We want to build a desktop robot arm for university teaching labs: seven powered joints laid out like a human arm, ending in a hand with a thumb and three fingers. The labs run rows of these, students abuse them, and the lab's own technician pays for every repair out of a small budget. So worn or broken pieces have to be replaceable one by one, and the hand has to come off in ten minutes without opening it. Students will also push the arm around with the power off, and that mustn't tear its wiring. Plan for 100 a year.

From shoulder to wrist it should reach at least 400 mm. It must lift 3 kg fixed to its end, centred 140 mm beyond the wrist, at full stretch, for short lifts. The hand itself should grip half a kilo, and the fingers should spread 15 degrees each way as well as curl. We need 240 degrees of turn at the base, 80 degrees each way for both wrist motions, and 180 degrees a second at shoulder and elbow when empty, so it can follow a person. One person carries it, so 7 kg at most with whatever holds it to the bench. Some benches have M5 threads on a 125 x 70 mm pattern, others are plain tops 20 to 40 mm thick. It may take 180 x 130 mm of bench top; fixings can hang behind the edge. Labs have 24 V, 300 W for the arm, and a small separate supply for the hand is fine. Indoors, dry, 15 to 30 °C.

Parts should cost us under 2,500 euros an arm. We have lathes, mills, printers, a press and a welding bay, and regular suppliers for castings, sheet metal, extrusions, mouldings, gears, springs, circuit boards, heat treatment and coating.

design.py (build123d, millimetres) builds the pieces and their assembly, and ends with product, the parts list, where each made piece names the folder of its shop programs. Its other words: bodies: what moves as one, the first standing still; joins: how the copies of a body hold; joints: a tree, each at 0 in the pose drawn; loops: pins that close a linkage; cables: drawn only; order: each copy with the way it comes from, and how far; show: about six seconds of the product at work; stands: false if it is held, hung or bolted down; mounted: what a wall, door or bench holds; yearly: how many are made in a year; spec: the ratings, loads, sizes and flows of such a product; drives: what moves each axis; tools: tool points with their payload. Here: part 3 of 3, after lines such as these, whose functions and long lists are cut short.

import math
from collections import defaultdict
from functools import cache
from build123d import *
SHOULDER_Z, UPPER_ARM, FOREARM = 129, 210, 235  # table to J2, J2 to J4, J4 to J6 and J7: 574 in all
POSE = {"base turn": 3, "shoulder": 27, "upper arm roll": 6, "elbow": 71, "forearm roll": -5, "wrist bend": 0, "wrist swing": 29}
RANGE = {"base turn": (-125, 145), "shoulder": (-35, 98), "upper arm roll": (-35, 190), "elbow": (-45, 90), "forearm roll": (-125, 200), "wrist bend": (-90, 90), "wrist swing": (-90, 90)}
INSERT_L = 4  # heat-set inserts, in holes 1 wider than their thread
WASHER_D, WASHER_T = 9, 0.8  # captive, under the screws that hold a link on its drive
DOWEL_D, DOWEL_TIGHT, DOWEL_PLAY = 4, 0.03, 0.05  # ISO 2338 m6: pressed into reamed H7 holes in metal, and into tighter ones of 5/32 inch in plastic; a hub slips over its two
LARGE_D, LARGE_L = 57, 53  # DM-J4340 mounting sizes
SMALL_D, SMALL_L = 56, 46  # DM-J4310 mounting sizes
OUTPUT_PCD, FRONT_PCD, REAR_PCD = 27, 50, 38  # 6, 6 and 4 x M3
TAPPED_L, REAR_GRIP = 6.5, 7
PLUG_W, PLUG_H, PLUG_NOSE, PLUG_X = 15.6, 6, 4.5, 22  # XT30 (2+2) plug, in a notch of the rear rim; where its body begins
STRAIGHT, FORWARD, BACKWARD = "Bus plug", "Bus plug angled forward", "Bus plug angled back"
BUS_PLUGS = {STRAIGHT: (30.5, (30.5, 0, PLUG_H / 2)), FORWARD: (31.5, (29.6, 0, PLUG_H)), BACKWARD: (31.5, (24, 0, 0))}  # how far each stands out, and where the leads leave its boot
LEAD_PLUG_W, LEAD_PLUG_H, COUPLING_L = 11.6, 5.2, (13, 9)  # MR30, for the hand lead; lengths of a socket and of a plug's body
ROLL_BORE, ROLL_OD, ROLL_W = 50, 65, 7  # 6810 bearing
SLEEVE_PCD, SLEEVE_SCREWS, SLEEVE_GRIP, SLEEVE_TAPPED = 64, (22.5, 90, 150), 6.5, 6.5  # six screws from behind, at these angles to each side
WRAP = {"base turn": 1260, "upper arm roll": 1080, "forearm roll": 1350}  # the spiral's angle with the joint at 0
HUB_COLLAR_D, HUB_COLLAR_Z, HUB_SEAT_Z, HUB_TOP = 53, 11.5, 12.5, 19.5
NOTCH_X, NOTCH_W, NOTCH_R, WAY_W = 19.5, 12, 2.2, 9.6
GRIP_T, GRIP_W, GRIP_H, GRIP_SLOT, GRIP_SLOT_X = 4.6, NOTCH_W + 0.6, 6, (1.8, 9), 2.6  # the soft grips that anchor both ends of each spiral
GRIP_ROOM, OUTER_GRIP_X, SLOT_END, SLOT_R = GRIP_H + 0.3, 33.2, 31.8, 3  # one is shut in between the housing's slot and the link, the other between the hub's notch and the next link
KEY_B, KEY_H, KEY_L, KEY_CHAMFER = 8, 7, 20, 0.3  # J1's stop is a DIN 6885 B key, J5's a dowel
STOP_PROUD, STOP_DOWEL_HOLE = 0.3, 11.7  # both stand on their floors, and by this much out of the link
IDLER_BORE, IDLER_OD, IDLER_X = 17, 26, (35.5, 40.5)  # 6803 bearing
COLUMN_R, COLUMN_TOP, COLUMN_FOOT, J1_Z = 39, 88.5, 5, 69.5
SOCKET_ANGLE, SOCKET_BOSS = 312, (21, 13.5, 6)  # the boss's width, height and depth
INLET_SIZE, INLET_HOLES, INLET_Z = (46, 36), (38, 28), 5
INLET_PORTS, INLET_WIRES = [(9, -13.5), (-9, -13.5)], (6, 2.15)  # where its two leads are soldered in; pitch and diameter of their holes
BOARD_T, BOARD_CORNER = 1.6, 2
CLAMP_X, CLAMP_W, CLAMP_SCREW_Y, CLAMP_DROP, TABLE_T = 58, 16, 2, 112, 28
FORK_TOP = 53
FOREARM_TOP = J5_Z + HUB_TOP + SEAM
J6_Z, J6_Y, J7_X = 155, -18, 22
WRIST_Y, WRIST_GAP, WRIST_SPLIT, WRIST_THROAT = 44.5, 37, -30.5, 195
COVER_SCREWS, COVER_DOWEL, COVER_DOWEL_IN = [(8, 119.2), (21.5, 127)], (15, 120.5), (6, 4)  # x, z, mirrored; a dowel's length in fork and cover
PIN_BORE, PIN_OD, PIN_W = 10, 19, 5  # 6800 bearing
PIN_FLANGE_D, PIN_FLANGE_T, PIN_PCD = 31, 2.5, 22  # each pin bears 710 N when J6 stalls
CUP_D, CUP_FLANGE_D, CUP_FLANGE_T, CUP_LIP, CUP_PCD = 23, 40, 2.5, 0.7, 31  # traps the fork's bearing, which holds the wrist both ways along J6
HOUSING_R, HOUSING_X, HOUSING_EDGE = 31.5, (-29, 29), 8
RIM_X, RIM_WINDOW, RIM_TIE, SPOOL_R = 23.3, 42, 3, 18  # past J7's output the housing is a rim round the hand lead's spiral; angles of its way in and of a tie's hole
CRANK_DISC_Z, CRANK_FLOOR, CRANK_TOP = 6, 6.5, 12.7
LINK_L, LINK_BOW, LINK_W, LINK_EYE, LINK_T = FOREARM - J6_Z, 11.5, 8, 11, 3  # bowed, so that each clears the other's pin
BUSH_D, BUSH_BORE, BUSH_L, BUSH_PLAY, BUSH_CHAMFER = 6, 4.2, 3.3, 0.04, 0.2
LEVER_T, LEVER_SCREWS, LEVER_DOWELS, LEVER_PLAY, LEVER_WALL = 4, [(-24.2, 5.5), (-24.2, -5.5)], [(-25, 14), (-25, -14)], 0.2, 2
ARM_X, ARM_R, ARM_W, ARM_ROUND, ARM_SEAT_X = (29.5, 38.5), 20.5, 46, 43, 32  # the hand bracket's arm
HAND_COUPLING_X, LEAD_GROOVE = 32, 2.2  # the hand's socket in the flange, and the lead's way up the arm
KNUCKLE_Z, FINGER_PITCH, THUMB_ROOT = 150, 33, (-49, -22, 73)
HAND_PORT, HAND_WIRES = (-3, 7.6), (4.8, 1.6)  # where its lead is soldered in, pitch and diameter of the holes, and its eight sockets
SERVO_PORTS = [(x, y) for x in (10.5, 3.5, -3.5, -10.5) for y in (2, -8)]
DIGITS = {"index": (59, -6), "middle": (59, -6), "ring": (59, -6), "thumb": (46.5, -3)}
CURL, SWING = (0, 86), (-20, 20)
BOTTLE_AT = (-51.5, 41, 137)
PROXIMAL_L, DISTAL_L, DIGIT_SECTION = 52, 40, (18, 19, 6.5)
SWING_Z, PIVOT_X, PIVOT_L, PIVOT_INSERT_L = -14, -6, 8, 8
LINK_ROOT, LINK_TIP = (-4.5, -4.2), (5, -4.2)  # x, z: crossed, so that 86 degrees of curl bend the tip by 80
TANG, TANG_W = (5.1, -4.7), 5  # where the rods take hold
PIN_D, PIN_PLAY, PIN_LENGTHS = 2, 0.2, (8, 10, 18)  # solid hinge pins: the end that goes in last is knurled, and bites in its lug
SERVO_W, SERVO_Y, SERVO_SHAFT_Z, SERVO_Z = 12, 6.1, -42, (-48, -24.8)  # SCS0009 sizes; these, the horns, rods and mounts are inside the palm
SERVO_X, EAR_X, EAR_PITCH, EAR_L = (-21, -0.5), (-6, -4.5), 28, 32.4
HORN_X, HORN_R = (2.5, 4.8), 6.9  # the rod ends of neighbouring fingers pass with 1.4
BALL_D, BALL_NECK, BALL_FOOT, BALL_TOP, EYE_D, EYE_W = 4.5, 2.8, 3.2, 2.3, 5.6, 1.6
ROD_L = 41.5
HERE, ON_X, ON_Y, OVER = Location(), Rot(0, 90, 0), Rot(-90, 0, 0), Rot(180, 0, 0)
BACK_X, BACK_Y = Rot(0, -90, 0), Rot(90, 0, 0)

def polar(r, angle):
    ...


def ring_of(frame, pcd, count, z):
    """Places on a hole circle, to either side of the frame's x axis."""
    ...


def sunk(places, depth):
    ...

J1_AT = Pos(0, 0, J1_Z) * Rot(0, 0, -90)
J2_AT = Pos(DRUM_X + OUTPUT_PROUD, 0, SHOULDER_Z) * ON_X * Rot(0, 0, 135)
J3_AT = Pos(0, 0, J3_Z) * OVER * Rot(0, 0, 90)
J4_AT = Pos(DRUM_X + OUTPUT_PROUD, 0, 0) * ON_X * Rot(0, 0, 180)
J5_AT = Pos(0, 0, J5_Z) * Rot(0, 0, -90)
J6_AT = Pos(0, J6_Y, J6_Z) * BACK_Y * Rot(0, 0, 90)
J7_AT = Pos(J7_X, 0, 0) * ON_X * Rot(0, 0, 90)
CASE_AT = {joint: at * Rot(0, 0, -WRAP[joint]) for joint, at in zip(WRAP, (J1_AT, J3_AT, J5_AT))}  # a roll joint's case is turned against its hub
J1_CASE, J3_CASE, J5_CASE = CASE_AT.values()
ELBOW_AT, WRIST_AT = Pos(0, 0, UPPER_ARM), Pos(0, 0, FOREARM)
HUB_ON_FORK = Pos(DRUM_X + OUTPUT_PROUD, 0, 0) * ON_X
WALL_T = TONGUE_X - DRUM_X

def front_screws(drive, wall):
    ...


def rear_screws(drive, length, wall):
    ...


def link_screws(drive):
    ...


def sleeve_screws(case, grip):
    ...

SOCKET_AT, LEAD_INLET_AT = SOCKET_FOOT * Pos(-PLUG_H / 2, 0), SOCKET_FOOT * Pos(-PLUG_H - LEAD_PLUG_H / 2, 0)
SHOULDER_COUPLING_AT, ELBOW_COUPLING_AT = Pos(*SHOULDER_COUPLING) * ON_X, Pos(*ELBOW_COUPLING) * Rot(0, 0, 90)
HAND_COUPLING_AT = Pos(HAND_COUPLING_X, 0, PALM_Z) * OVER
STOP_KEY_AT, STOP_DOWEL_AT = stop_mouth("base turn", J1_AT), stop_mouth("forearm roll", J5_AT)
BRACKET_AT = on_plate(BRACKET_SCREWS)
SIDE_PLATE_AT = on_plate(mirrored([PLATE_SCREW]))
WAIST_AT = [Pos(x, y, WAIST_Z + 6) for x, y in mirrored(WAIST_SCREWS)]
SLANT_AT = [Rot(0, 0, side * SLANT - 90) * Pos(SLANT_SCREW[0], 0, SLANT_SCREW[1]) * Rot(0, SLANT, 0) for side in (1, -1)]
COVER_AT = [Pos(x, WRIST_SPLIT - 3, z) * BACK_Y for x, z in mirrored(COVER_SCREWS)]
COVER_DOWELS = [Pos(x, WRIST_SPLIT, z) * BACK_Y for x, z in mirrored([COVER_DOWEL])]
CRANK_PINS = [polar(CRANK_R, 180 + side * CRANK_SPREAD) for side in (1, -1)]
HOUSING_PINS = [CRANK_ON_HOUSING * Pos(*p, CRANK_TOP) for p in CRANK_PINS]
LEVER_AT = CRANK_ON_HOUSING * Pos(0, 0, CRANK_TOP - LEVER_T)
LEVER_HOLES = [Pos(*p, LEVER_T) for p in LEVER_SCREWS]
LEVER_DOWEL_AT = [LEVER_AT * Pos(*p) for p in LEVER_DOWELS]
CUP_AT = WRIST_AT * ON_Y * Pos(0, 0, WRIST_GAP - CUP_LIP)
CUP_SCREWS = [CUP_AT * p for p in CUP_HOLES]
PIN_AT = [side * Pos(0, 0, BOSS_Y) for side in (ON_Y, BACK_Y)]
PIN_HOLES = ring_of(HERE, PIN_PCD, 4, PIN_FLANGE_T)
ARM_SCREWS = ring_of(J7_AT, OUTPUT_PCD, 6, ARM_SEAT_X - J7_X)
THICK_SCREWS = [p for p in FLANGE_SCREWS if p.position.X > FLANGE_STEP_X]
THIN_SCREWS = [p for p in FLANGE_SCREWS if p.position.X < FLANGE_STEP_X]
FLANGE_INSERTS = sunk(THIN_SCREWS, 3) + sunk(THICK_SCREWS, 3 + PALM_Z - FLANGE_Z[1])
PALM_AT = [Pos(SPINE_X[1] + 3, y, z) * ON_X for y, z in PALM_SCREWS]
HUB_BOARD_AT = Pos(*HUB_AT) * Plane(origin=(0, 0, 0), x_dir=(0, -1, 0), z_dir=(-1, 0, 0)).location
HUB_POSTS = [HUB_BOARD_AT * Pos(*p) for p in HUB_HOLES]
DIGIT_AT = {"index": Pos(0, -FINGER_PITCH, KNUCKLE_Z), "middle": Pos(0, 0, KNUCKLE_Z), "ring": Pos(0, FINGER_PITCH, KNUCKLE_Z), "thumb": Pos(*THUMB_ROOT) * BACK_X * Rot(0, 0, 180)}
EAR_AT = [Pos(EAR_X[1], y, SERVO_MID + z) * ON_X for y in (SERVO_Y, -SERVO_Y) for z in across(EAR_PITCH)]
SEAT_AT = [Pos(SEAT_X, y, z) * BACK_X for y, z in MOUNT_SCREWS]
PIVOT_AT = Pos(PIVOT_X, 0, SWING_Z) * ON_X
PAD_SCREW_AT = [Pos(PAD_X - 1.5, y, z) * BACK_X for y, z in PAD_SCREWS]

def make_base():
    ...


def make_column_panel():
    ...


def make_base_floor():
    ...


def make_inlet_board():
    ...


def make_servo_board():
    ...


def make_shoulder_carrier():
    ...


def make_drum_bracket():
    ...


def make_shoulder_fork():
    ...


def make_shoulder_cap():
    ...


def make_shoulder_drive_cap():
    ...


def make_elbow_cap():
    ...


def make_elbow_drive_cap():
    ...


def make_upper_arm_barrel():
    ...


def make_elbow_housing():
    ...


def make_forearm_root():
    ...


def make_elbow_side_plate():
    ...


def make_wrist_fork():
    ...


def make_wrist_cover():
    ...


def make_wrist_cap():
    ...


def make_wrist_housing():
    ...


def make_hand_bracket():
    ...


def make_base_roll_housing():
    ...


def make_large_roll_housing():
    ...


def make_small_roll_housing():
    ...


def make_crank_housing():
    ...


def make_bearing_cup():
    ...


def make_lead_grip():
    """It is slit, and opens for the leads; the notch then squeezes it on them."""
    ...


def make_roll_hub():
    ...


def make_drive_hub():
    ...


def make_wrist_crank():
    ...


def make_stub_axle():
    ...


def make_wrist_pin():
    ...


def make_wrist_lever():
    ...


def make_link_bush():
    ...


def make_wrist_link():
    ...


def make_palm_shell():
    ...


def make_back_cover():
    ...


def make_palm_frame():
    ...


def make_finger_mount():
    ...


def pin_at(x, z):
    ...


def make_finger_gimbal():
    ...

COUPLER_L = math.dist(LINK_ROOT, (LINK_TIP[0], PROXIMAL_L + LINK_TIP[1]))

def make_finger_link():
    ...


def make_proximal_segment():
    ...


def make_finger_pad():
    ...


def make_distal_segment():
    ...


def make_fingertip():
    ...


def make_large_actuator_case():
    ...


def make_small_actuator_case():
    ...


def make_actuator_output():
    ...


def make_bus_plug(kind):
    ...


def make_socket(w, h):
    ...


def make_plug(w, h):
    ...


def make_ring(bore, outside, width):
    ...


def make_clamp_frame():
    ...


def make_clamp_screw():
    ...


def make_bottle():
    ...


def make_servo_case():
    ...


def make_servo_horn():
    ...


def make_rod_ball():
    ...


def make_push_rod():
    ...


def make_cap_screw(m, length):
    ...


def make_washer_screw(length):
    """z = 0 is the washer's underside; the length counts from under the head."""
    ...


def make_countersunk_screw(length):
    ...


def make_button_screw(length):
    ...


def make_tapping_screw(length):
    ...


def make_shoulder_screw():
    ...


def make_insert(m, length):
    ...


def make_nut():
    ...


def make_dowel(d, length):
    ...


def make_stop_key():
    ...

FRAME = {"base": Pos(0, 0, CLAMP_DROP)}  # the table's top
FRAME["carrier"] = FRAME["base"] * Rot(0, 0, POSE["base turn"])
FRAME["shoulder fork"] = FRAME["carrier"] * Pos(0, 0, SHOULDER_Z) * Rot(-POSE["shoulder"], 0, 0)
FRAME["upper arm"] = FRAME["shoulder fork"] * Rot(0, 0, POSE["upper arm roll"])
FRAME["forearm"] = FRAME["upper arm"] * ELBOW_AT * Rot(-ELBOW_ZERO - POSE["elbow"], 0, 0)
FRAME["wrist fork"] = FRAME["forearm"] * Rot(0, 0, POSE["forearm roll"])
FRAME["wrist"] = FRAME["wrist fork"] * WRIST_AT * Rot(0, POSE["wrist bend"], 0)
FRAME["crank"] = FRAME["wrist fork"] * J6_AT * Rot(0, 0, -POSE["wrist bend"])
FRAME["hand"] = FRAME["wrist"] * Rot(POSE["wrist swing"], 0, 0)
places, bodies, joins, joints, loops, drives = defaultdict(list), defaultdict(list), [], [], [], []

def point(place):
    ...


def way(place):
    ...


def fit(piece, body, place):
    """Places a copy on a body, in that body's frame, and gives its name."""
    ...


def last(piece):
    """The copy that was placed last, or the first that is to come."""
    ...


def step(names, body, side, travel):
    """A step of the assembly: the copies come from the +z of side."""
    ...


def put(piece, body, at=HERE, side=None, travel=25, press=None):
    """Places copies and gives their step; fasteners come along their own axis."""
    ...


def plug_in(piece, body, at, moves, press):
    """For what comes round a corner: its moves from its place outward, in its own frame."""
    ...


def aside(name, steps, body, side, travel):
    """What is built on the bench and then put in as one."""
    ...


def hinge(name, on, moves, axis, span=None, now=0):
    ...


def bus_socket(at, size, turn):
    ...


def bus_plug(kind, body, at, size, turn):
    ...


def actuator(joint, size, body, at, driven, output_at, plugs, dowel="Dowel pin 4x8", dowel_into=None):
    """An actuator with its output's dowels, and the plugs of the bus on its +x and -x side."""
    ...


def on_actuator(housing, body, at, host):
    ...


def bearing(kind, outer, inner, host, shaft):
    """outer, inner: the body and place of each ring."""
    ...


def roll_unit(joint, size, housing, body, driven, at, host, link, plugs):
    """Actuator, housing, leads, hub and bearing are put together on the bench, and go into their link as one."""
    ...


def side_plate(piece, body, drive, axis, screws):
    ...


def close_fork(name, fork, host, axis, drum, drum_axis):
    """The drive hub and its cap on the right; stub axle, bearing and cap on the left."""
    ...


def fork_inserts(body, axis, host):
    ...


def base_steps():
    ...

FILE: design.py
def shoulder_steps():
    b, axis = "carrier", Pos(0, 0, SHOULDER_Z)
    carrier = put("Shoulder carrier", b) + put("Insert M3", b, sunk(BRACKET_AT, WALL_T), press="Shoulder carrier")
    carrier += put("Stop key", b, sunk(STOP_KEY_AT, KEY_H - STOP_PROUD), press="Shoulder carrier")
    steps = aside("carrier", carrier, b, HERE, 20) + put("Washer screw M3x14", b, link_screws(J1_AT))
    steps += plug_in("Lead socket", b, SHOULDER_COUPLING_AT, [(0, 0, -9.5), (-20, 0, 0)], "Shoulder carrier")
    steps += aside("shoulder actuator", actuator("shoulder", "Large", b, J2_AT, "shoulder fork", HUB_ON_FORK, [FORWARD] * 2), b, BACK_X, 100)
    steps += put("Countersunk screw M3x12", b, front_screws(J2_AT, WALL_T))
    return steps + side_plate("Drum bracket", b, J2_AT, axis, BRACKET_AT)


def upper_arm_steps():
    b, f = "upper arm", "shoulder fork"
    barrel = put("Upper arm barrel", b) + put("Insert M3", b, sunk(WAIST_AT, 6), press="Upper arm barrel")
    for place in sunk(SLANT_AT, 7.5):
        barrel += put("Insert M3", b, place, press="Upper arm barrel")
    barrel += roll_unit("upper arm roll", "Large", "Large roll housing", b, f, J3_AT, "Upper arm barrel", "Shoulder fork", [FORWARD, BACKWARD])
    barrel += put("Countersunk screw M3x12", b, sleeve_screws(J3_CASE, SLEEVE_GRIP), travel=70)
    barrel += aside("shoulder fork", put("Shoulder fork", f) + fork_inserts(f, HERE, "Shoulder fork"), f, OVER, 20) + put("Washer screw M3x14", f, link_screws(J3_AT), travel=60)
    steps = aside("upper arm", barrel, f, HERE, 90) + close_fork("Shoulder", f, "Shoulder fork", HERE, "carrier", Pos(0, 0, SHOULDER_Z))
    steps += plug_in("Lead plug", "carrier", SHOULDER_COUPLING_AT, [(0, 0, 6), (-3, 0, 0), (0, 30, 0)], "Lead socket")
    housing = put("Elbow housing", b) + fork_inserts(b, ELBOW_AT, "Elbow housing") + put("Lead socket", b, ELBOW_COUPLING_AT, OVER, press="Elbow housing")
    steps += aside("elbow housing", housing, b, HERE, 20) + put("Cap screw M3x12", b, WAIST_AT, travel=110)
    for place in SLANT_AT:
        steps += put("Cap screw M3x12", b, place, travel=35)
    return steps + put("Lead plug", b, ELBOW_COUPLING_AT, travel=6, press="Lead socket")


def forearm_steps():
    b = "forearm"
    root = put("Forearm root", b) + put("Insert M3", b, sunk(SIDE_PLATE_AT, WALL_T), press="Forearm root")
    root += roll_unit("forearm roll", "Small", "Small roll housing", b, "wrist fork", J5_AT, "Forearm root", "Wrist fork", [FORWARD, BACKWARD])
    root += put("Countersunk screw M3x12", b, rear_screws(J5_CASE, SMALL_L, REAR_GRIP), travel=90)
    root += aside("elbow actuator", actuator("elbow", "Large", b, J4_AT, "upper arm", ELBOW_AT * HUB_ON_FORK, [STRAIGHT] * 2), b, BACK_X, 100)
    root += put("Countersunk screw M3x12", b, front_screws(J4_AT, WALL_T))
    root += side_plate("Elbow side plate", b, J4_AT, HERE, SIDE_PLATE_AT)
    return aside("forearm", root, b, HERE, 90) + close_fork("Elbow", "upper arm", "Elbow housing", ELBOW_AT, b, HERE)

def wrist_steps():
    b, w = "wrist fork", "wrist"
    ring = Pos(0, 0, WRIST_GAP)
    fork = put("Wrist fork", b) + put("Insert M3", b, sunk(COVER_AT, 3) + sunk(CUP_SCREWS, CUP_FLANGE_T), press="Wrist fork")
    fork += put("Dowel pin 4x10", b, sunk(COVER_DOWELS, COVER_DOWEL_IN[0]), press=["Wrist fork", "Wrist cover"])
    fork += put("Dowel pin 4x12", b, sunk(STOP_DOWEL_AT, STOP_DOWEL_HOLE), press="Wrist fork")
    cup = put("Bearing cup", b, CUP_AT, press="Wrist fork") + bearing("Wrist", (b, WRIST_AT * ON_Y * ring), (w, ON_Y * ring), "Bearing cup-1", "Wrist pin-1")
    fork += aside("bearing cup", cup, b, BACK_Y, 20) + put("Countersunk screw M3x6", b, CUP_SCREWS)
    steps = aside("wrist fork", fork, b, HERE, 20) + put("Washer screw M3x14", b, link_screws(J5_AT), travel=100)
    unit = actuator("wrist bend", "Small", b, J6_AT, "crank", HERE, [FORWARD] * 2) + on_actuator("Crank housing", b, J6_AT, "Wrist fork")
    unit += put("Wrist crank", "crank") + put("Cap screw M3x12", "crank", ring_of(HERE, OUTPUT_PCD, 6, CRANK_FLOOR))
    steps += aside("wrist bend unit", unit, b, BACK_Y, 100) + put("Countersunk screw M3x12", b, rear_screws(J6_AT, SMALL_L, REAR_GRIP))
    screws = [LEVER_AT * p for p in LEVER_HOLES]
    housing = put("Wrist housing", w) + put("Insert M3", w, sunk(screws, LEVER_T), press="Wrist housing") + put("Wrist lever", w, LEVER_AT)
    housing += put("Dowel pin 4x12", w, sunk(LEVER_DOWEL_AT, 8.4), press=["Wrist lever", "Wrist housing"]) + put("Countersunk screw M3x8", w, screws)
    for at in PIN_AT:
        screws = [at * p for p in PIN_HOLES]
        housing += put("Insert M3", w, sunk(screws, PIN_FLANGE_T), press="Wrist housing") + put("Wrist pin", w, at) + put("Countersunk screw M3x6", w, screws)
    housing += bearing("Wrist", (b, WRIST_AT * BACK_Y * ring), (w, BACK_Y * ring), "Wrist cover-1", "Wrist pin-2")
    housing += aside("wrist swing actuator", actuator("wrist swing", "Small", w, J7_AT, "hand", J7_AT, [], "Dowel pin 4x12", "Hand bracket-1"), w, ON_X, 100)
    housing += put("Countersunk screw M3x10", w, rear_screws(J7_AT, SMALL_L, J7_X - SMALL_L - HOUSING_X[0])) + bus_plug(STRAIGHT, w, J7_AT, "Small", 0)
    steps += aside("wrist housing", housing, b, BACK_Y, 100)
    steps += put("Wrist cap", w, ON_Y * Pos(0, 0, WRIST_GAP + PIN_W)) + put("Countersunk screw M3x8", w, ON_Y * Pos(0, 0, WRIST_Y))
    for k, (pin, side) in enumerate(zip(CRANK_PINS, (1, -1))):
        link, at = f"wrist link {k + 1}", Pos(*pin, CRANK_TOP)
        FRAME[link] = FRAME["crank"] * at * Rot(0, 0, POSE["wrist bend"])
        steps += put("Link bush", "crank", at) + put("Link bush", w, HOUSING_PINS[k])
        steps += put("Wrist link", link, Pos(0, 0, BUSH_L / 2) * Rot(90 + 90 * side, 0, 0) * Pos(0, 0, -LINK_T / 2), HERE)
        steps += put("Button screw M4x8", "crank", sunk(at, -BUSH_L)) + put("Button screw M4x8", w, sunk(HOUSING_PINS[k], -BUSH_L))
        hinge(link, "crank", link, at)
        loops.append({"between": [link, w], "at": point(FRAME[w] * HOUSING_PINS[k]), "axis": way(FRAME[link])})
    return steps + put("Wrist cover", b, HERE, BACK_Y) + put("Countersunk screw M3x8", b, COVER_AT)


def crossing(centre, r, target, length):
    """The two angles at which a crank of radius r about centre lies at length from target; all in one plane."""
    d, toward = math.dist(centre, target), math.degrees(math.atan2(target[1] - centre[1], target[0] - centre[0]))
    off = math.degrees(math.acos((r * r + d * d - length * length) / (2 * r * d)))
    return toward - off, toward + off


def digit_steps(name):
    """One digit: its servo module, and what is then pinned to that. Gives both lists of steps."""
    (curl, swing), at = DIGITS[name], DIGIT_AT[name]
    gimbal, proximal, distal, link = (f"{name} {part}" for part in ("gimbal", "proximal", "distal", "link"))
    swung = Pos(0, 0, SWING_Z) * Rot(swing, 0, 0) * Pos(0, 0, -SWING_Z)
    curled = Rot(0, -curl, 0)
    knuckle, r = (curled * Pos(0, 0, PROXIMAL_L)).position, math.hypot(*LINK_TIP)
    angle = crossing((knuckle.X, knuckle.Z), r, LINK_ROOT, COUPLER_L)[1]
    tip_pin = Vector(knuckle.X, knuckle.Z) + Vector(polar(r, angle))
    FRAME[gimbal] = FRAME["hand"] * at * swung
    FRAME[proximal] = FRAME[gimbal] * curled
    FRAME[distal] = FRAME[gimbal] * Pos(knuckle) * Rot(0, math.degrees(math.atan2(LINK_TIP[1], LINK_TIP[0])) - angle, 0)
    FRAME[link] = FRAME[gimbal] * Pos(LINK_ROOT[0], 0, LINK_ROOT[1]) * Rot(0, math.degrees(math.atan2(tip_pin.X - LINK_ROOT[0], tip_pin.Y - LINK_ROOT[1])), 0)
    hinge(f"{name} swing", "hand", gimbal, at * PIVOT_AT, SWING, swing)
    hinge(f"{name} curl", gimbal, proximal, BACK_Y, CURL, curl)
    hinge(f"{name} tip", proximal, distal, Pos(0, 0, PROXIMAL_L) * BACK_Y)
    hinge(f"{name} link", gimbal, link, pin_at(*LINK_ROOT))
    loops.append({"between": [link, distal], "at": point(FRAME[distal] * pin_at(*LINK_TIP)), "axis": way(FRAME[distal] * ON_Y)})

    module = put("Finger mount", "hand", at) + put("Insert M3x8", "hand", at * PIVOT_AT, press="Finger mount")
    rods = []
    for side, joint, other in ((1, "curl", "swing"), (-1, "swing", "curl")):
        horn, push_rod = f"{name} horn {'AB'[side < 0]}", f"{name} rod {'AB'[side < 0]}"
        ball_at = Pos(TANG[0], side * (TANG_W / 2 + BALL_FOOT), TANG[1]) * Rot(-90 * side, 0, 0)
        ball, ball_x = (swung * curled * ball_at).position, HORN_X[1] + BALL_FOOT
        angle = crossing((SERVO_Y, SERVO_SHAFT_Z), HORN_R, (side * ball.Y, ball.Z), math.sqrt(ROD_L**2 - (ball.X - ball_x) ** 2))[0]
        shaft = at * Plane((0, side * SERVO_Y, SERVO_SHAFT_Z), x_dir=(0, side, 0), z_dir=(1, 0, 0)).location
        FRAME[horn] = FRAME["hand"] * shaft * Rot(0, 0, side * angle)
        start, end = (FRAME[horn] * Pos(HORN_R, 0, ball_x)).position, (FRAME[proximal] * ball_at).position
        along, up = (end - start).normalized(), Plane(FRAME[horn]).z_dir
        FRAME[push_rod] = Plane(start, x_dir=up - along * up.dot(along), z_dir=along).location
        servo = [fit("Servo case", "hand", at * Pos(0, side * SERVO_Y)), fit("Servo horn", horn, HERE)]
        module += step(servo, horn, HERE, 30)
        rods += step([fit("Push rod", push_rod, HERE), fit("Rod ball", horn, Pos(HORN_R, 0, ball_x)), fit("Rod ball", proximal, ball_at)], horn, HERE, 20)
        rods += put("Cap screw M2x8", horn, Pos(HORN_R, 0, ball_x + BALL_TOP), travel=12)
        hinge(horn, "hand", horn, shaft)
        joints.append({"name": push_rod, "type": "ball", "on": horn, "moves": push_rod, "at": point(FRAME[push_rod]), "axis": way(FRAME[horn]), "slack": True})  # only its roll is free
        loops.append({"between": [push_rod, proximal], "type": "ball", "at": point(FRAME[proximal] * ball_at)})
        drives.append({"joint": f"{name} {joint}", "with": f"{name} {other}", "by": servo, "rated": 0.13, "peak": 0.38, "speed": 300})  # both servos work both joints; each is listed with one
    module += put("Tapping screw 2.2x6.5", "hand", [at * p for p in EAR_AT], travel=15)
    module += put("Finger gimbal", gimbal, HERE, ON_X) + put("Shoulder screw", "hand", at * PIVOT_AT) + rods

    def pin(length, body, x, z, host):
        return put(f"Knurled pin 2x{length}", body, pin_at(x, z) * Pos(0, 0, -length / 2), travel=length + 2, press=host)

    tip = put("Distal segment", distal) + put("Fingertip", distal, travel=30, press="Distal segment") + put("Finger link", link, HERE, OVER, 15) + pin(10, distal, *LINK_TIP, "Distal segment")
    finger = put("Proximal segment", proximal) + aside(f"{name} tip", tip, link, HERE, 70) + pin(18, proximal, 0, PROXIMAL_L, "Proximal segment")
    finger += put("Finger pad", proximal, HERE, BACK_X, 8) + put("Tapping screw 2.2x6.5", proximal, PAD_SCREW_AT, travel=10)
    stack = TANG_W / 2 + BALL_FOOT + BALL_TOP
    pinned = aside(f"{name} finger", finger, proximal, Rot(0, 25, 0), 20) + pin(8, gimbal, *LINK_ROOT, "Finger gimbal") + pin(18, proximal, 0, 0, "Proximal segment")
    pinned += put("Cap screw M2x18", proximal, pin_at(*TANG) * Pos(0, 0, stack)) + put("Nut M2", proximal, pin_at(*TANG) * OVER * Pos(0, 0, stack), travel=6)
    return module, pinned


def hand_steps():
    b = "hand"
    steps = put("Palm frame", b) + put("Insert M3", b, FLANGE_INSERTS, press="Palm frame") + put("Insert M2", b, HUB_POSTS, press="Palm frame")
    steps += put("Servo board", b, HUB_BOARD_AT, travel=40) + put("Cap screw M2x5", b, sunk(HUB_POSTS, -BOARD_T))
    module, thumb = digit_steps("thumb")
    steps += aside("thumb module", module, b, BACK_Y, 50) + put("Tapping screw 2.2x9.5", b, [DIGIT_AT["thumb"] * p for p in SEAT_AT])
    for name in ("index", "middle", "ring"):
        module, finger = digit_steps(name)
        steps += aside(f"{name} module", module + finger, b, ON_X, 12) + put("Tapping screw 2.2x9.5", b, [DIGIT_AT[name] * p for p in SEAT_AT], travel=15)
    shell = put("Palm shell", b) + put("Insert M3", b, sunk(PALM_AT, 8), press="Palm shell")
    steps += aside("palm shell", shell, b, BACK_X, 70) + thumb + put("Back cover", b, HERE, ON_X, 50) + put("Cap screw M3x12", b, PALM_AT, travel=45)
    bracket = put("Hand bracket", b) + put("Lead socket", b, HAND_COUPLING_AT, HERE, press="Hand bracket")
    steps += aside("hand bracket", bracket, b, OVER, 10) + put("Cap screw M3x8", b, THIN_SCREWS) + put("Cap screw M3x12", b, THICK_SCREWS)
    steps += plug_in("Lead plug", b, HAND_COUPLING_AT, [(0, 0, PLUG_NOSE + 0.3), (-30, 0, 0)], "Lead socket")
    return aside("hand", steps, b, ON_X, 20) + put("Washer screw M3x16", b, ARM_SCREWS)


def last_steps():
    steps = put("Supply plug", "base", SOCKET_AT, travel=10, press="Supply socket") + put("Lead plug", "base", LEAD_INLET_AT, travel=10)
    joins.append([last("Lead plug"), "Lead socket-1", "press"])
    for at in (Pos(-CLAMP_X, 0), Pos(CLAMP_X, 0)):
        steps += step([fit("Clamp frame", "base", at), fit("Clamp screw", "base", at * Pos(0, CLAMP_SCREW_Y))], "base", BACK_Y, 90)
    return steps + put("Bottle", "hand", Pos(*BOTTLE_AT) * BACK_Y, travel=130)


for name, on, moves, axis in [("base turn", "base", "carrier", Pos(0, 0, J1_Z + HUB_TOP)), ("shoulder", "carrier", "shoulder fork", Pos(0, 0, SHOULDER_Z) * BACK_X),
                              ("upper arm roll", "shoulder fork", "upper arm", Pos(0, 0, FORK_TOP)), ("elbow", "upper arm", "forearm", ELBOW_AT * BACK_X),
                              ("forearm roll", "forearm", "wrist fork", Pos(0, 0, FOREARM_TOP)), ("wrist bend", "wrist fork", "wrist", WRIST_AT * ON_Y), ("wrist swing", "wrist", "hand", ON_X)]:
    hinge(name, on, moves, axis, RANGE[name], POSE[name])
hinge("crank", "wrist fork", "crank", J6_AT)
order = base_steps() + shoulder_steps() + upper_arm_steps() + forearm_steps() + wrist_steps() + hand_steps() + last_steps()
order[0] = {"put": ["Base-1"]}


# ================================================================ cables
# 24 V, 12.5 A at most: a 20 A adapter with its current limit set to 14 A, and a latching stop switch outside the arm, which cuts all drives > supply plug > the inlet board's 15 A fuse >
#   the bus, from plug to plug through the seven actuators. Each holds its driver and its two encoders; none has a brake, so the arm is laid down before it is switched off.
#   The drives share the 300 W: each reaches its peak torque at low speed, and the controller slows a move that would ask for more.
#   What a falling link feeds back goes into the inlet board's brake resistors, which a chopper switches in at 28 V.
# CAN, 1 Mbit/s: USB adapter outside > supply plug > inlet board (120 ohm) > the same bus; the other 120 ohm is switched on in the last actuator.
# 6 V and the servos' data line: an adapter outside that limits its current at 8 A, behind the same stop switch > lead plug > hand lead, with couplings at shoulder, elbow and flange >
#   servo board > a 1.1 A resettable fuse and a lead for each of the eight servos.
# In J1, J3, J5 and J7 they lie in spirals like a clock's spring, which bend them to 10 thicknesses at the least; at the other joints each has a slack loop.
BUS_D, LEAD_D, SERVO_LEAD_D, SUPPLY_D = 1.8, 1.6, 1, (5, 4.5)
BUS, HAND_LEAD = (2.3, 4.7), (-2.3, 9.4)  # each one's lane in the grips, and the height of its spiral
SPIRAL_END = {"base turn": 20.3, "upper arm roll": 23, "forearm roll": 21.5}
WALL_R, HUB_R = OUTER_GRIP_X - GRIP_SLOT_X, NOTCH_X + GRIP_SLOT_X
PAST_PLUG, DRUM_R, CHEEK_GAP = (29.5, -11), 30.4, 35.4
cables = []


def via(body, *corners, frame=HERE):
    return [(body, (FRAME[body] * frame * Pos(*corner)).position) for corner in corners]


def spiral(start, end):
    """From (r, z, angle) to (r, z, angle)."""
    count = max(1, round(abs(end[2] - start[2]) / 30))
    steps = [[a + (b - a) * k / count for a, b in zip(start, end)] for k in range(count + 1)]
    return [(*polar(r, angle), z) for r, z, angle in steps]


def arc(r, z, start, end):
    return spiral((r, z, start), (r, z, end))


def cable(d, cores, corners):
    """Lays a cable along its corners; each is rounded as far as its two legs allow."""
    legs = [b - a for (_, a), (_, b) in zip(corners, corners[1:])]
    turn = [0, *(math.radians(a.get_angle(b)) for a, b in zip(legs, legs[1:])), 0]
    room = [leg.length / max(math.tan(turn[k] / 2) + math.tan(turn[k + 1] / 2), 0.001) for k, leg in enumerate(legs)]
    stops = [(*corners[0], legs[0])]
    for k, (body, corner) in enumerate(corners[1:-1], 1):
        r = min(room[k - 1], room[k], 3.5 * d if turn[k] > 1 else 30)
        a, b, cut = legs[k - 1].normalized(), legs[k].normalized(), r * math.tan(turn[k] / 2)
        middle = [(body, corner + (b - a) * cut * math.tan(turn[k] / 4) / (2 * math.sin(turn[k] / 2)), a + b)] if turn[k] > 1 else []
        for stop in [(body, corner - a * cut, a), *middle, (body, corner + b * cut, b)]:
            if min((stop[1] - stops[-1][1]).length, (stop[1] - corners[-1][1]).length) > d:
                stops.append(stop)
    through = [[body, [round(v, 2) for v in p], [round(v, 3) for v in along.normalized()]] for body, p, along in stops + [(*corners[-1], legs[-1])]]
    cables.append({"d": d, "cores": cores, "finish": "black rubber", "through": through})


def out_of(body, kind, at, size, turn, length):
    """From a bus plug's boot, straight on."""
    start = Vector(BUS_PLUGS[kind][1])
    ahead = Vector({STRAIGHT: (1, 0, 0), FORWARD: (0, 0, 1), BACKWARD: (0, 0, -1)}[kind])
    return via(body, start, start + ahead * length, frame=bus_socket(at, size, turn))


def behind(body, at, length, plug=False, y=0):
    """From the back of a socket, or of its plug, straight on."""
    z, ahead = (sum(COUPLING_L), length) if plug else (0, -length)
    return via(body, (0, y, z), (0, y, z + ahead), frame=at)


def through_roll(joint, body, driven, at, lead):
    """Through the housing's grip, round the spiral, and through the hub's grip."""
    (y, z), case = lead, CASE_AT[joint]
    turns = spiral((WALL_R + 0.6, z, 20), (SPIRAL_END[joint] + 0.6, z, WRAP[joint] + POSE[joint] - 30))
    return via(body, (WALL_R, y, -16), (WALL_R, y, z), *turns, frame=case) + via(driven, (HUB_R, y, z), (HUB_R, y, HUB_TOP + 2), frame=at)


def roll_ways(lead):
    return (through_roll("base turn", "base", "carrier", J1_AT, lead)[:-1], through_roll("upper arm roll", "upper arm", "shoulder fork", J3_AT, lead)[-2::-1],
            through_roll("forearm roll", "forearm", "wrist fork", J5_AT, lead)[:-1])


DRUM, ELBOW_DRUM = Pos(0, 0, SHOULDER_Z) * BACK_X, ELBOW_AT * BACK_X  # angles run from +z toward +y
INLET_WAY, PAD_TOP = Rot(0, 0, SOCKET_ANGLE), INLET_Z + BOARD_T


def lay_bus():
    (j1, j3, j5), x = roll_ways(BUS), BUS[0]
    supply, onward = INLET_PORTS
    cable(BUS_D, 4, behind("base", SOCKET_AT, 4, y=-2) + via("base", (26, -2, 12.5), frame=INLET_WAY) + via("base", (*supply, 12.5), (*supply, PAD_TOP)))
    cable(BUS_D, 4, via("base", (*onward, PAD_TOP), (*onward, 12.8), (-22.5, -9, 12), (-22, -24, 10.5)) + out_of("base", BACKWARD, J1_CASE, "Large", 180, 6)[::-1])
    cable(BUS_D, 4, out_of("base", FORWARD, J1_CASE, "Large", 0, 10) + j1 + via("carrier", (x, -HUB_R, 108)) + out_of("carrier", FORWARD, J2_AT, "Large", 180, 8)[::-1])
    over_drum = via("carrier", *arc(DRUM_R + 0.4, 13.4, 65, 92), frame=DRUM) + via("shoulder fork", *arc(DRUM_R, x, 92 - POSE["shoulder"], 10), frame=BACK_X) + via("shoulder fork", (-x, -HUB_R, 38))
    cable(BUS_D, 4, out_of("carrier", FORWARD, J2_AT, "Large", 0, 6.6) + over_drum + j3 + out_of("upper arm", FORWARD, J3_CASE, "Large", 0, 10)[::-1])
    slack = via("upper arm", (18, 10, 142), (12, -14, 148), (-8, -8, 150), (-21, -4, 164)) + via("upper arm", *arc(38, 23, 205, 255), frame=ELBOW_DRUM)
    cable(BUS_D, 4, out_of("upper arm", BACKWARD, J3_CASE, "Large", 180, 8) + slack + out_of("forearm", STRAIGHT, J4_AT, "Large", 180, 8)[::-1])
    slack = via("forearm", (-13, -5.8, 36.5), (3, -5.8, 38), (3, 5.8, 39), (-13, 5.8, 40))
    cable(BUS_D, 4, out_of("forearm", STRAIGHT, J4_AT, "Large", 0, 5.8) + slack + out_of("forearm", BACKWARD, J5_CASE, "Small", 180, 5.8)[::-1])
    channel = via("wrist fork", (x, -HUB_R, 122), (x, -12, 122), (0, -2, 125.4))
    cable(LEAD_D, 4, out_of("forearm", FORWARD, J5_CASE, "Small", 0, 10) + j5 + channel + out_of("wrist fork", FORWARD, J6_AT, "Small", 180, 8)[::-1])
    slack = via("wrist fork", (-17, -8, 185), (-17, 14, 185), (-7.5, 26, 189.5), (-7, CHEEK_GAP, 198), (-21, CHEEK_GAP, FOREARM - 16))
    cable(LEAD_D, 4, out_of("wrist fork", FORWARD, J6_AT, "Small", 0, 30) + slack + out_of("wrist", STRAIGHT, J7_AT, "Small", 0, CHEEK_GAP - BUS_PLUGS[STRAIGHT][0])[::-1])


def lay_hand_lead():
    (j1, j3, j5), x = roll_ways(HAND_LEAD), HAND_LEAD[0]
    well = via("base", (29.8, 3, 10.5), frame=INLET_WAY) + via("base", *arc(29.8, 10.5, 340, 400)) + via("base", (*PAST_PLUG, -59), (*PAST_PLUG, -34), frame=J1_CASE)
    under_drum = via("carrier", (x, -HUB_R, 99.4), (x, -10, 99.4), (-19.5, 12, 99.8))
    cable(LEAD_D, 3, behind("base", LEAD_INLET_AT, 7, y=2) + well + j1 + under_drum + behind("carrier", SHOULDER_COUPLING_AT, 7.5)[::-1])

    over_drum = via("carrier", *arc(DRUM_R, -24, 90, 30), *arc(DRUM_R, -13.3, 30, 85), frame=DRUM) + via("shoulder fork", *arc(DRUM_R, x, 85 - POSE["shoulder"], 10), frame=BACK_X)
    barrel = via("upper arm", (*PAST_PLUG, -34), (*PAST_PLUG, -55), frame=J3_CASE) + behind("upper arm", ELBOW_COUPLING_AT, 8)[::-1]
    cable(LEAD_D, 3, behind("carrier", SHOULDER_COUPLING_AT, 14, plug=True) + over_drum + via("shoulder fork", (-x, -HUB_R, 38)) + j3 + barrel)

    way_on = behind("upper arm", ELBOW_COUPLING_AT, 7, plug=True) + via("upper arm", (16, -16, 172), (20, 2, 160), (2, 6, 158), (-6, -14, 160), (-20, -22, 176))
    way_on += via("forearm", *spiral((DRUM_R + 0.8, 21, 100), (DRUM_R + 0.4, 19.1, 20)), frame=BACK_X) + via("forearm", (-18, 2, 32), (-8, 0, 33), (-4, 0, 43.5), (12, -3, 42))
    way_on += via("forearm", (*PAST_PLUG, -51), (*PAST_PLUG, -32), frame=J5_CASE) + j5
    way_on += via("wrist fork", (x, -HUB_R, 121.6), (x, -4, 121.6), (3, 8, 121.6), (3.5, 19, 125.2)) + via("wrist fork", *arc(30.2, 19, 245, 145), frame=Pos(0, 0, J6_Z) * ON_Y * Rot(0, 0, 180))
    way_on += via("wrist fork", (19, 19, 184), (19, -8, 185), (7, -8, 188), (7.5, 26, 189.5), (7, CHEEK_GAP, 198), (23, CHEEK_GAP, FOREARM - 16))
    turns = spiral((27.2, 3, 65), (SPOOL_R + 1.7, 6.2, 780 + POSE["wrist swing"]))
    way_on += via("wrist", (34, 3, 3), (*polar(34, 28), 3), *turns, frame=J7_AT)
    groove = ARM_X[0] + LEAD_GROOVE / 2 + 0.1
    cable(LEAD_D, 3, way_on + via("hand", (28.3, 0, SPOOL_R + 2.3), (groove, 0, 27.5)) + behind("hand", HAND_COUPLING_AT, 2.5, plug=True)[::-1])

    port = (HUB_BOARD_AT * Pos(*HAND_PORT, BOARD_T)).position
    cable(LEAD_D, 3, behind("hand", HAND_COUPLING_AT, 7) + via("hand", (22, 8, 66), (9, 34, 69), (-3, 37.5, 69), (-22, 33, 73), (-22, port.Y, port.Z), port))


def lay_servo_leads():
    """Each from the foot of its servo, down the palm's side of the frame."""
    feet = [(DIGIT_AT[name], y) for name in DIGITS for y in (-SERVO_Y, SERVO_Y)]
    for k, ((at, y), header) in enumerate(zip(feet, SERVO_PORTS)):
        port, x = (HUB_BOARD_AT * Pos(*header, BOARD_T + 3)).position, -27.5 - k % 2 * 1.2
        if at is DIGIT_AT["thumb"]:
            foot = (at * Pos(SERVO_X[0], y, SERVO_Z[1] - 0.8)).position
            start = [foot, (x, foot.Y, 101)]
        else:
            foot = (at * Pos(SERVO_X[0], y, SERVO_Z[0] + 5)).position
            start = [foot, (x, foot.Y, foot.Z)]
        if foot.Y < -FINGER_PITCH / 2:  # round the index's prop
            start.append((x - 3, -19, 100))
        cable(SERVO_LEAD_D, 3, via("hand", *start, (x, max(port.Y, 9), 97), (x, max(port.Y, 9), port.Z + 6), (x + 3, port.Y, port.Z), port))


lay_bus()
lay_hand_lead()
lay_servo_leads()
for d, cores, at, y in zip(SUPPLY_D, (4, 3), (SOCKET_AT, LEAD_INLET_AT), (-73, -80)):  # to the adapters
    cable(d, cores, behind("base", at, 7, plug=True) + via("base", (45.5, y, at.position.Z), (45.5, y, -30)))


def copies(piece, shape):
    return [place * shape for place in places[piece]]


if __name__ == "__main__":
    assembly = Compound(children=[
        *copies("Base", make_base()),  # Base
        *copies("Column panel", make_column_panel()),  # Column panel
        *copies("Base floor", make_base_floor()),  # Base floor
        *copies("Inlet board", make_inlet_board()),  # Inlet board
        *copies("Shoulder carrier", make_shoulder_carrier()),  # Shoulder carrier
        *copies("Drum bracket", make_drum_bracket()),  # Drum bracket
        *copies("Shoulder fork", make_shoulder_fork()),  # Shoulder fork
        *copies("Shoulder cap", make_shoulder_cap()),  # Shoulder cap
        *copies("Shoulder drive cap", make_shoulder_drive_cap()),  # Shoulder drive cap
        *copies("Upper arm barrel", make_upper_arm_barrel()),  # Upper arm barrel
        *copies("Elbow housing", make_elbow_housing()),  # Elbow housing
        *copies("Elbow cap", make_elbow_cap()),  # Elbow cap
        *copies("Elbow drive cap", make_elbow_drive_cap()),  # Elbow drive cap
        *copies("Forearm root", make_forearm_root()),  # Forearm root
        *copies("Elbow side plate", make_elbow_side_plate()),  # Elbow side plate
        *copies("Wrist fork", make_wrist_fork()),  # Wrist fork
        *copies("Wrist cover", make_wrist_cover()),  # Wrist cover
        *copies("Wrist cap", make_wrist_cap()),  # Wrist cap
        *copies("Wrist housing", make_wrist_housing()),  # Wrist housing
        *copies("Hand bracket", make_hand_bracket()),  # Hand bracket
        *copies("Base roll housing", make_base_roll_housing()),  # Base roll housing
        *copies("Large roll housing", make_large_roll_housing()),  # Large roll housing
        *copies("Small roll housing", make_small_roll_housing()),  # Small roll housing
        *copies("Crank housing", make_crank_housing()),  # Crank housing
        *copies("Bearing cup", make_bearing_cup()),  # Bearing cup
        *copies("Lead grip", make_lead_grip()),  # Lead grip
        *copies("Roll hub", make_roll_hub()),  # Roll hub
        *copies("Drive hub", make_drive_hub()),  # Drive hub
        *copies("Stub axle", make_stub_axle()),  # Stub axle
        *copies("Wrist crank", make_wrist_crank()),  # Wrist crank
        *copies("Wrist pin", make_wrist_pin()),  # Wrist pin
        *copies("Wrist lever", make_wrist_lever()),  # Wrist lever
        *copies("Wrist link", make_wrist_link()),  # Wrist link
        *copies("Link bush", make_link_bush()),  # Link bush
        *copies("Palm frame", make_palm_frame()),  # Palm frame
        *copies("Palm shell", make_palm_shell()),  # Palm shell
        *copies("Back cover", make_back_cover()),  # Back cover
        *copies("Servo board", make_servo_board()),  # Servo board
        *copies("Finger mount", make_finger_mount()),  # Finger mount
        *copies("Finger gimbal", make_finger_gimbal()),  # Finger gimbal
        *copies("Finger link", make_finger_link()),  # Finger link
        *copies("Proximal segment", make_proximal_segment()),  # Proximal segment
        *copies("Finger pad", make_finger_pad()),  # Finger pad
        *copies("Distal segment", make_distal_segment()),  # Distal segment
        *copies("Fingertip", make_fingertip()),  # Fingertip
        *copies("Large actuator case", make_large_actuator_case()),  # Large actuator case
        *copies("Small actuator case", make_small_actuator_case()),  # Small actuator case
        *copies("Bus plug", make_bus_plug(STRAIGHT)),  # Bus plug
        *copies("Bus plug angled forward", make_bus_plug(FORWARD)),  # Bus plug angled forward
        *copies("Bus plug angled back", make_bus_plug(BACKWARD)),  # Bus plug angled back
        *copies("Supply socket", make_socket(PLUG_W, PLUG_H)),  # Supply socket
        *copies("Supply plug", make_plug(PLUG_W, PLUG_H)),  # Supply plug
        *copies("Lead socket", make_socket(LEAD_PLUG_W, LEAD_PLUG_H)),  # Lead socket
        *copies("Lead plug", make_plug(LEAD_PLUG_W, LEAD_PLUG_H)),  # Lead plug
        *copies("Servo case", make_servo_case()),  # Servo case
        *copies("Servo horn", make_servo_horn()),  # Servo horn
        *copies("Push rod", make_push_rod()),  # Push rod
        *copies("Rod ball", make_rod_ball()),  # Rod ball
        *copies("Clamp frame", make_clamp_frame()),  # Clamp frame
        *copies("Clamp screw", make_clamp_screw()),  # Clamp screw
        *copies("Bottle", make_bottle()),  # Bottle
        *copies("Shoulder screw", make_shoulder_screw()),  # Shoulder screw
        *copies("Large actuator output", make_actuator_output()),  # Large actuator output
        *copies("Small actuator output", make_actuator_output()),  # Small actuator output
        *copies("Roll bearing outer ring", make_ring(55, ROLL_OD, ROLL_W)),  # Roll bearing outer ring
        *copies("Roll bearing inner ring", make_ring(ROLL_BORE, 54.5, ROLL_W)),  # Roll bearing inner ring
        *copies("Idler bearing outer ring", make_ring(20.4, IDLER_OD, 5)),  # Idler bearing outer ring
        *copies("Idler bearing inner ring", make_ring(IDLER_BORE, 19.9, 5)),  # Idler bearing inner ring
        *copies("Wrist bearing outer ring", make_ring(13.4, PIN_OD, PIN_W)),  # Wrist bearing outer ring
        *copies("Wrist bearing inner ring", make_ring(PIN_BORE, 12.9, PIN_W)),  # Wrist bearing inner ring
        *copies("Cap screw M2x5", make_cap_screw(2, 5)),  # Cap screw M2x5
        *copies("Cap screw M2x8", make_cap_screw(2, 8)),  # Cap screw M2x8
        *copies("Cap screw M2x18", make_cap_screw(2, 18)),  # Cap screw M2x18
        *copies("Cap screw M3x8", make_cap_screw(3, 8)),  # Cap screw M3x8
        *copies("Cap screw M3x12", make_cap_screw(3, 12)),  # Cap screw M3x12
        *copies("Cap screw M3x16", make_cap_screw(3, 16)),  # Cap screw M3x16
        *copies("Cap screw M3x20", make_cap_screw(3, 20)),  # Cap screw M3x20
        *copies("Washer screw M3x14", make_washer_screw(14)),  # Washer screw M3x14
        *copies("Washer screw M3x16", make_washer_screw(16)),  # Washer screw M3x16
        *copies("Countersunk screw M3x6", make_countersunk_screw(6)),  # Countersunk screw M3x6
        *copies("Countersunk screw M3x8", make_countersunk_screw(8)),  # Countersunk screw M3x8
        *copies("Countersunk screw M3x10", make_countersunk_screw(10)),  # Countersunk screw M3x10
        *copies("Countersunk screw M3x12", make_countersunk_screw(12)),  # Countersunk screw M3x12
        *copies("Countersunk screw M3x16", make_countersunk_screw(16)),  # Countersunk screw M3x16
        *copies("Button screw M4x8", make_button_screw(8)),  # Button screw M4x8
        *copies("Tapping screw 2.2x6.5", make_tapping_screw(6.5)),  # Tapping screw 2.2x6.5
        *copies("Tapping screw 2.2x9.5", make_tapping_screw(9.5)),  # Tapping screw 2.2x9.5
        *copies("Insert M2", make_insert(2, 3)),  # Insert M2
        *copies("Insert M3", make_insert(3, INSERT_L)),  # Insert M3
        *copies("Insert M3x8", make_insert(3, PIVOT_INSERT_L)),  # Insert M3x8
        *copies("Nut M2", make_nut()),  # Nut M2
        *copies("Knurled pin 2x8", make_dowel(PIN_D, 8)),  # Knurled pin 2x8
        *copies("Knurled pin 2x10", make_dowel(PIN_D, 10)),  # Knurled pin 2x10
        *copies("Knurled pin 2x18", make_dowel(PIN_D, 18)),  # Knurled pin 2x18
        *copies("Dowel pin 4x6", make_dowel(DOWEL_D, 6)),  # Dowel pin 4x6
        *copies("Dowel pin 4x8", make_dowel(DOWEL_D, 8)),  # Dowel pin 4x8
        *copies("Dowel pin 4x10", make_dowel(DOWEL_D, 10)),  # Dowel pin 4x10

        *copies("Dowel pin 4x12", make_dowel(DOWEL_D, 12)),  # Dowel pin 4x12
        *copies("Stop key", make_stop_key()),  # Stop key
    ])


def made(name, material, finish):
    return {name: {"folder": name.lower().replace(" ", "_"), "material": material, "finish": finish}}


def tapped(holes, depth=TAPPED_L, d=3, pitch=0.5):
    return [{"male": False, "d": d, "pitch": pitch, "from": point(p), "to": point(p * Pos(0, 0, -depth))} for p in holes]


def move(seconds, angles, curl=0):
    fingers = {f"{name} {joint}": angle for name in DIGITS for joint, angle in (("curl", curl), ("swing", 0))}
    return {"move": dict(zip(POSE, angles)) | fingers, "seconds": seconds}


GREY = "#959b9c plastic"
PRINTED = ["Column panel", "Base floor", "Shoulder carrier", "Drum bracket", "Shoulder fork", "Shoulder cap", "Shoulder drive cap", "Upper arm barrel", "Elbow housing", "Elbow cap",
           "Elbow drive cap", "Forearm root", "Elbow side plate", "Wrist fork", "Wrist cover", "Wrist cap", "Wrist housing", "Hand bracket", "Palm frame", "Palm shell", "Back cover", "Finger mount",
           "Finger gimbal", "Finger link", "Proximal segment", "Distal segment"]
TURNED = ["Base roll housing", "Large roll housing", "Small roll housing", "Crank housing", "Bearing cup", "Roll hub", "Drive hub", "Stub axle", "Wrist crank", "Wrist pin"]
LARGE = "DM-J4340 servo actuator 24 V, planetary 40:1, 12 N m rated, 40 N m peak, two encoders, CAN driver"
SMALL = "DM-J4310 servo actuator 24 V, planetary 10:1, 3.5 N m rated, 12 N m peak, two encoders, CAN driver"
SERVO = "SCS0009 bus servo 6 V, 0.22 N m, 1 A, with aluminium horn"
BALL_LINK = f"M2 push rod with two ball ends, set to {ROD_L} between centres"
XT30 = "XT30 (2+2) keyed power and CAN, 15 A, 30 A peak,"
CLAMP = "G-clamp 65 mm, M10 screw"
ROLL_BEARING = "ball bearing 6810-ZZ, 50 x 65 x 7"

pieces = {}
for names, material, finish in [(PRINTED, "PETG", GREY), (["Finger pad", "Fingertip"], "TPU", GREY), (["Lead grip"], "silicone", "black rubber"), (TURNED, "aluminium 6061-T6", "aluminium"),
                                (["Base"], "aluminium AlSi7Mg-T6", "#959b9c paint"),
                                (["Wrist link", "Wrist lever"], "alloy steel 42CrMo4", "blackened steel"), (["Link bush"], "phosphor bronze", "bronze"), (["Inlet board", "Servo board"], "FR4", "green plastic")]:
    for name in names:
        pieces |= made(name, material, finish)
for size, unit, length, grams in (("Large", LARGE, LARGE_L, 362), ("Small", SMALL, SMALL_L, 300)):
    pieces[f"{size} actuator case"] = {"bought": unit, "material": "aluminium", "finish": "black paint", "grams": grams - 30, "threads": tapped(front_screws(HERE, 0) + rear_screws(HERE, length, 0))}
    pieces[f"{size} actuator output"] = {"bought": unit, "material": "aluminium", "finish": "aluminium", "grams": 30, "threads": tapped(ring_of(HERE, OUTPUT_PCD, 6, 0))}
pieces |= {
    "Roll bearing outer ring": {"bought": ROLL_BEARING, "material": "bearing steel", "finish": "ground steel", "grams": 31},
    "Roll bearing inner ring": {"bought": ROLL_BEARING, "material": "bearing steel", "finish": "ground steel", "grams": 21},
    "Idler bearing outer ring": {"bought": "BEARING 6803"},
    "Idler bearing inner ring": {"bought": "BEARING 6803"},
    "Wrist bearing outer ring": {"bought": "BEARING 6800"},
    "Wrist bearing inner ring": {"bought": "BEARING 6800"},
    STRAIGHT: {"bought": f"{XT30} plug, straight boot", "material": "PA6", "finish": "black plastic", "grams": 1.5},
    FORWARD: {"bought": f"{XT30} plug, 90 degree boot, leads up", "material": "PA6", "finish": "black plastic", "grams": 1.5},
    BACKWARD: {"bought": f"{XT30} plug, 90 degree boot, leads down", "material": "PA6", "finish": "black plastic", "grams": 1.5},
    "Supply socket": {"bought": f"{XT30} cable socket", "material": "PA6", "finish": "#c0281e plastic", "grams": 2},
    "Supply plug": {"bought": f"{XT30} plug, straight boot, red", "material": "PA6", "finish": "#c0281e plastic", "grams": 1.5},
    "Lead socket": {"bought": "MR30 keyed three-pole cable socket, 15 A", "material": "PA6", "finish": "#c0281e plastic", "grams": 1.3},
    "Lead plug": {"bought": "MR30 keyed three-pole cable plug, 15 A", "material": "PA6", "finish": "#c0281e plastic", "grams": 1.2},
    "Servo case": {"bought": SERVO, "material": "PA6", "finish": "black plastic", "grams": 12.5},
    "Servo horn": {"bought": SERVO, "material": "aluminium", "finish": "aluminium", "grams": 0.7, "threads": tapped([Pos(HORN_R, 0, HORN_X[1])], HORN_X[1] - HORN_X[0], 2, 0.4)},
    "Push rod": {"bought": BALL_LINK, "material": "steel", "finish": "blackened steel", "grams": 1.2},
    "Rod ball": {"bought": BALL_LINK, "material": "brass", "finish": "brass", "grams": 0.3},
    "Clamp frame": {"bought": CLAMP, "material": "cast iron", "finish": "black paint", "grams": 400, "threads": tapped([Pos(0, CLAMP_SCREW_Y, -52)], 24, 10, 1.5)},
    "Clamp screw": {"bought": CLAMP, "material": "steel", "finish": "zinc steel", "grams": 75,
                    "threads": [{"male": True, "d": 10, "pitch": 1.5, "from": [0, 0, -TABLE_T - 7], "to": [0, 0, 14 - CLAMP_DROP]}]},
    "Bottle": {"bought": "drink bottle 220 ml, full", "material": "HDPE", "finish": "white plastic", "grams": 235, "prop": True},
    "Shoulder screw": {"bought": f"shoulder screw 4 x {PIVOT_L}, M3, 12.9", "material": "alloy steel 12.9", "finish": "blackened steel", "grams": 1.9,
                       "threads": [{"male": True, "d": 3, "pitch": 0.5, "from": [0, 0, 0], "to": [0, 0, -7]}]},
    "Stop key": {"bought": f"square-ended parallel key DIN6885 B {KEY_B} x {KEY_H} x {KEY_L}, steel C45", "material": "steel C45", "finish": "bright steel", "grams": 8.8},
    "Insert M2": {"bought": "INSERT M2x3"},
    "Insert M3": {"bought": f"INSERT M3x{INSERT_L}"},
    "Insert M3x8": {"bought": f"INSERT M3x{PIVOT_INSERT_L}"},
    "Nut M2": {"bought": "ISO4032 M2"},
}
for kind, standard in {"Cap screw": "ISO4762", "Countersunk screw": "ISO10642", "Button screw": "ISO7380", "Tapping screw": "TAPPING"}.items():
    pieces |= {name: {"bought": name.replace(kind, standard), "finish": "blackened steel"} for name in places if name.startswith(kind)}
pieces |= {name: {"bought": name.replace("Dowel pin", "ISO2338")} for name in places if name.startswith("Dowel pin")}
for length in PIN_LENGTHS:
    pieces[f"Knurled pin 2x{length}"] = {"bought": f"solid hinge pin {PIN_D} x {length}, one end knurled to 2.1 for plastics", "material": "steel", "finish": "zinc steel", "grams": length / 40}
for length in (14, 16):
    pieces[f"Washer screw M3x{length}"] = {"bought": f"socket cap screw M3 x {length}, 10.9, with captive washer {WASHER_D} x {WASHER_T}", "material": "alloy steel 10.9", "finish": "blackened steel", "grams": 1.5,
                                          "threads": [{"male": True, "d": 3, "pitch": 0.5, "from": [0, 0, 0], "to": [0, 0, WASHER_T - length]}]}

product = {
    "name": "Seven-axis desktop robot arm with hand",
    "yearly": 100,
    "pieces": pieces,
    "bodies": dict(bodies),
    "joins": joins,
    "joints": joints,  # each range holds with the others straight: the controller keeps J7 within 20 to 45 degrees when J6 is turned, and the thumb off the palm
    "loops": loops,
    "drives": drives,
    # The arm's rating is for short lifts of a load that is fixed to the flange, with its middle a hand's length out.
    "tools": [{"on": "Hand bracket-1", "at": point(FRAME["hand"] * Pos(0, 0, BOTTLE_AT[2])), "payload_kg": 3}],
    "cables": cables,
    "order": order,  # each lead is laid in before the hub, bearing or cover that shuts its way; screws into metal take threadlocker
    "show": [
        move(0.8, (0, -25, 0, -10, 0, 0, -35)),
        move(1, (70, -25, -25, -10, 0, 30, -35)),
        move(0.9, (70, -15, 0, -23, 89, 0, -29)),
        move(0.4, (70, -15, 0, -23, 89, 0, -29), curl=-35),
        move(0.4, (70, -15, 0, -23, 89, 0, -29)),
        move(1.5, (-70, 15, 20, -45, -20, -25, -30)),
        move(1, (0, 0, 0, 0, 0, 0, 0)),
    ],
    "stands": False,
    "mounted": ["Base-1", "Clamp screw-1", "Clamp screw-2"],
    "spec": {"grams": 4390 + 416 + 950, "volts": 24, "watts": 300},
}
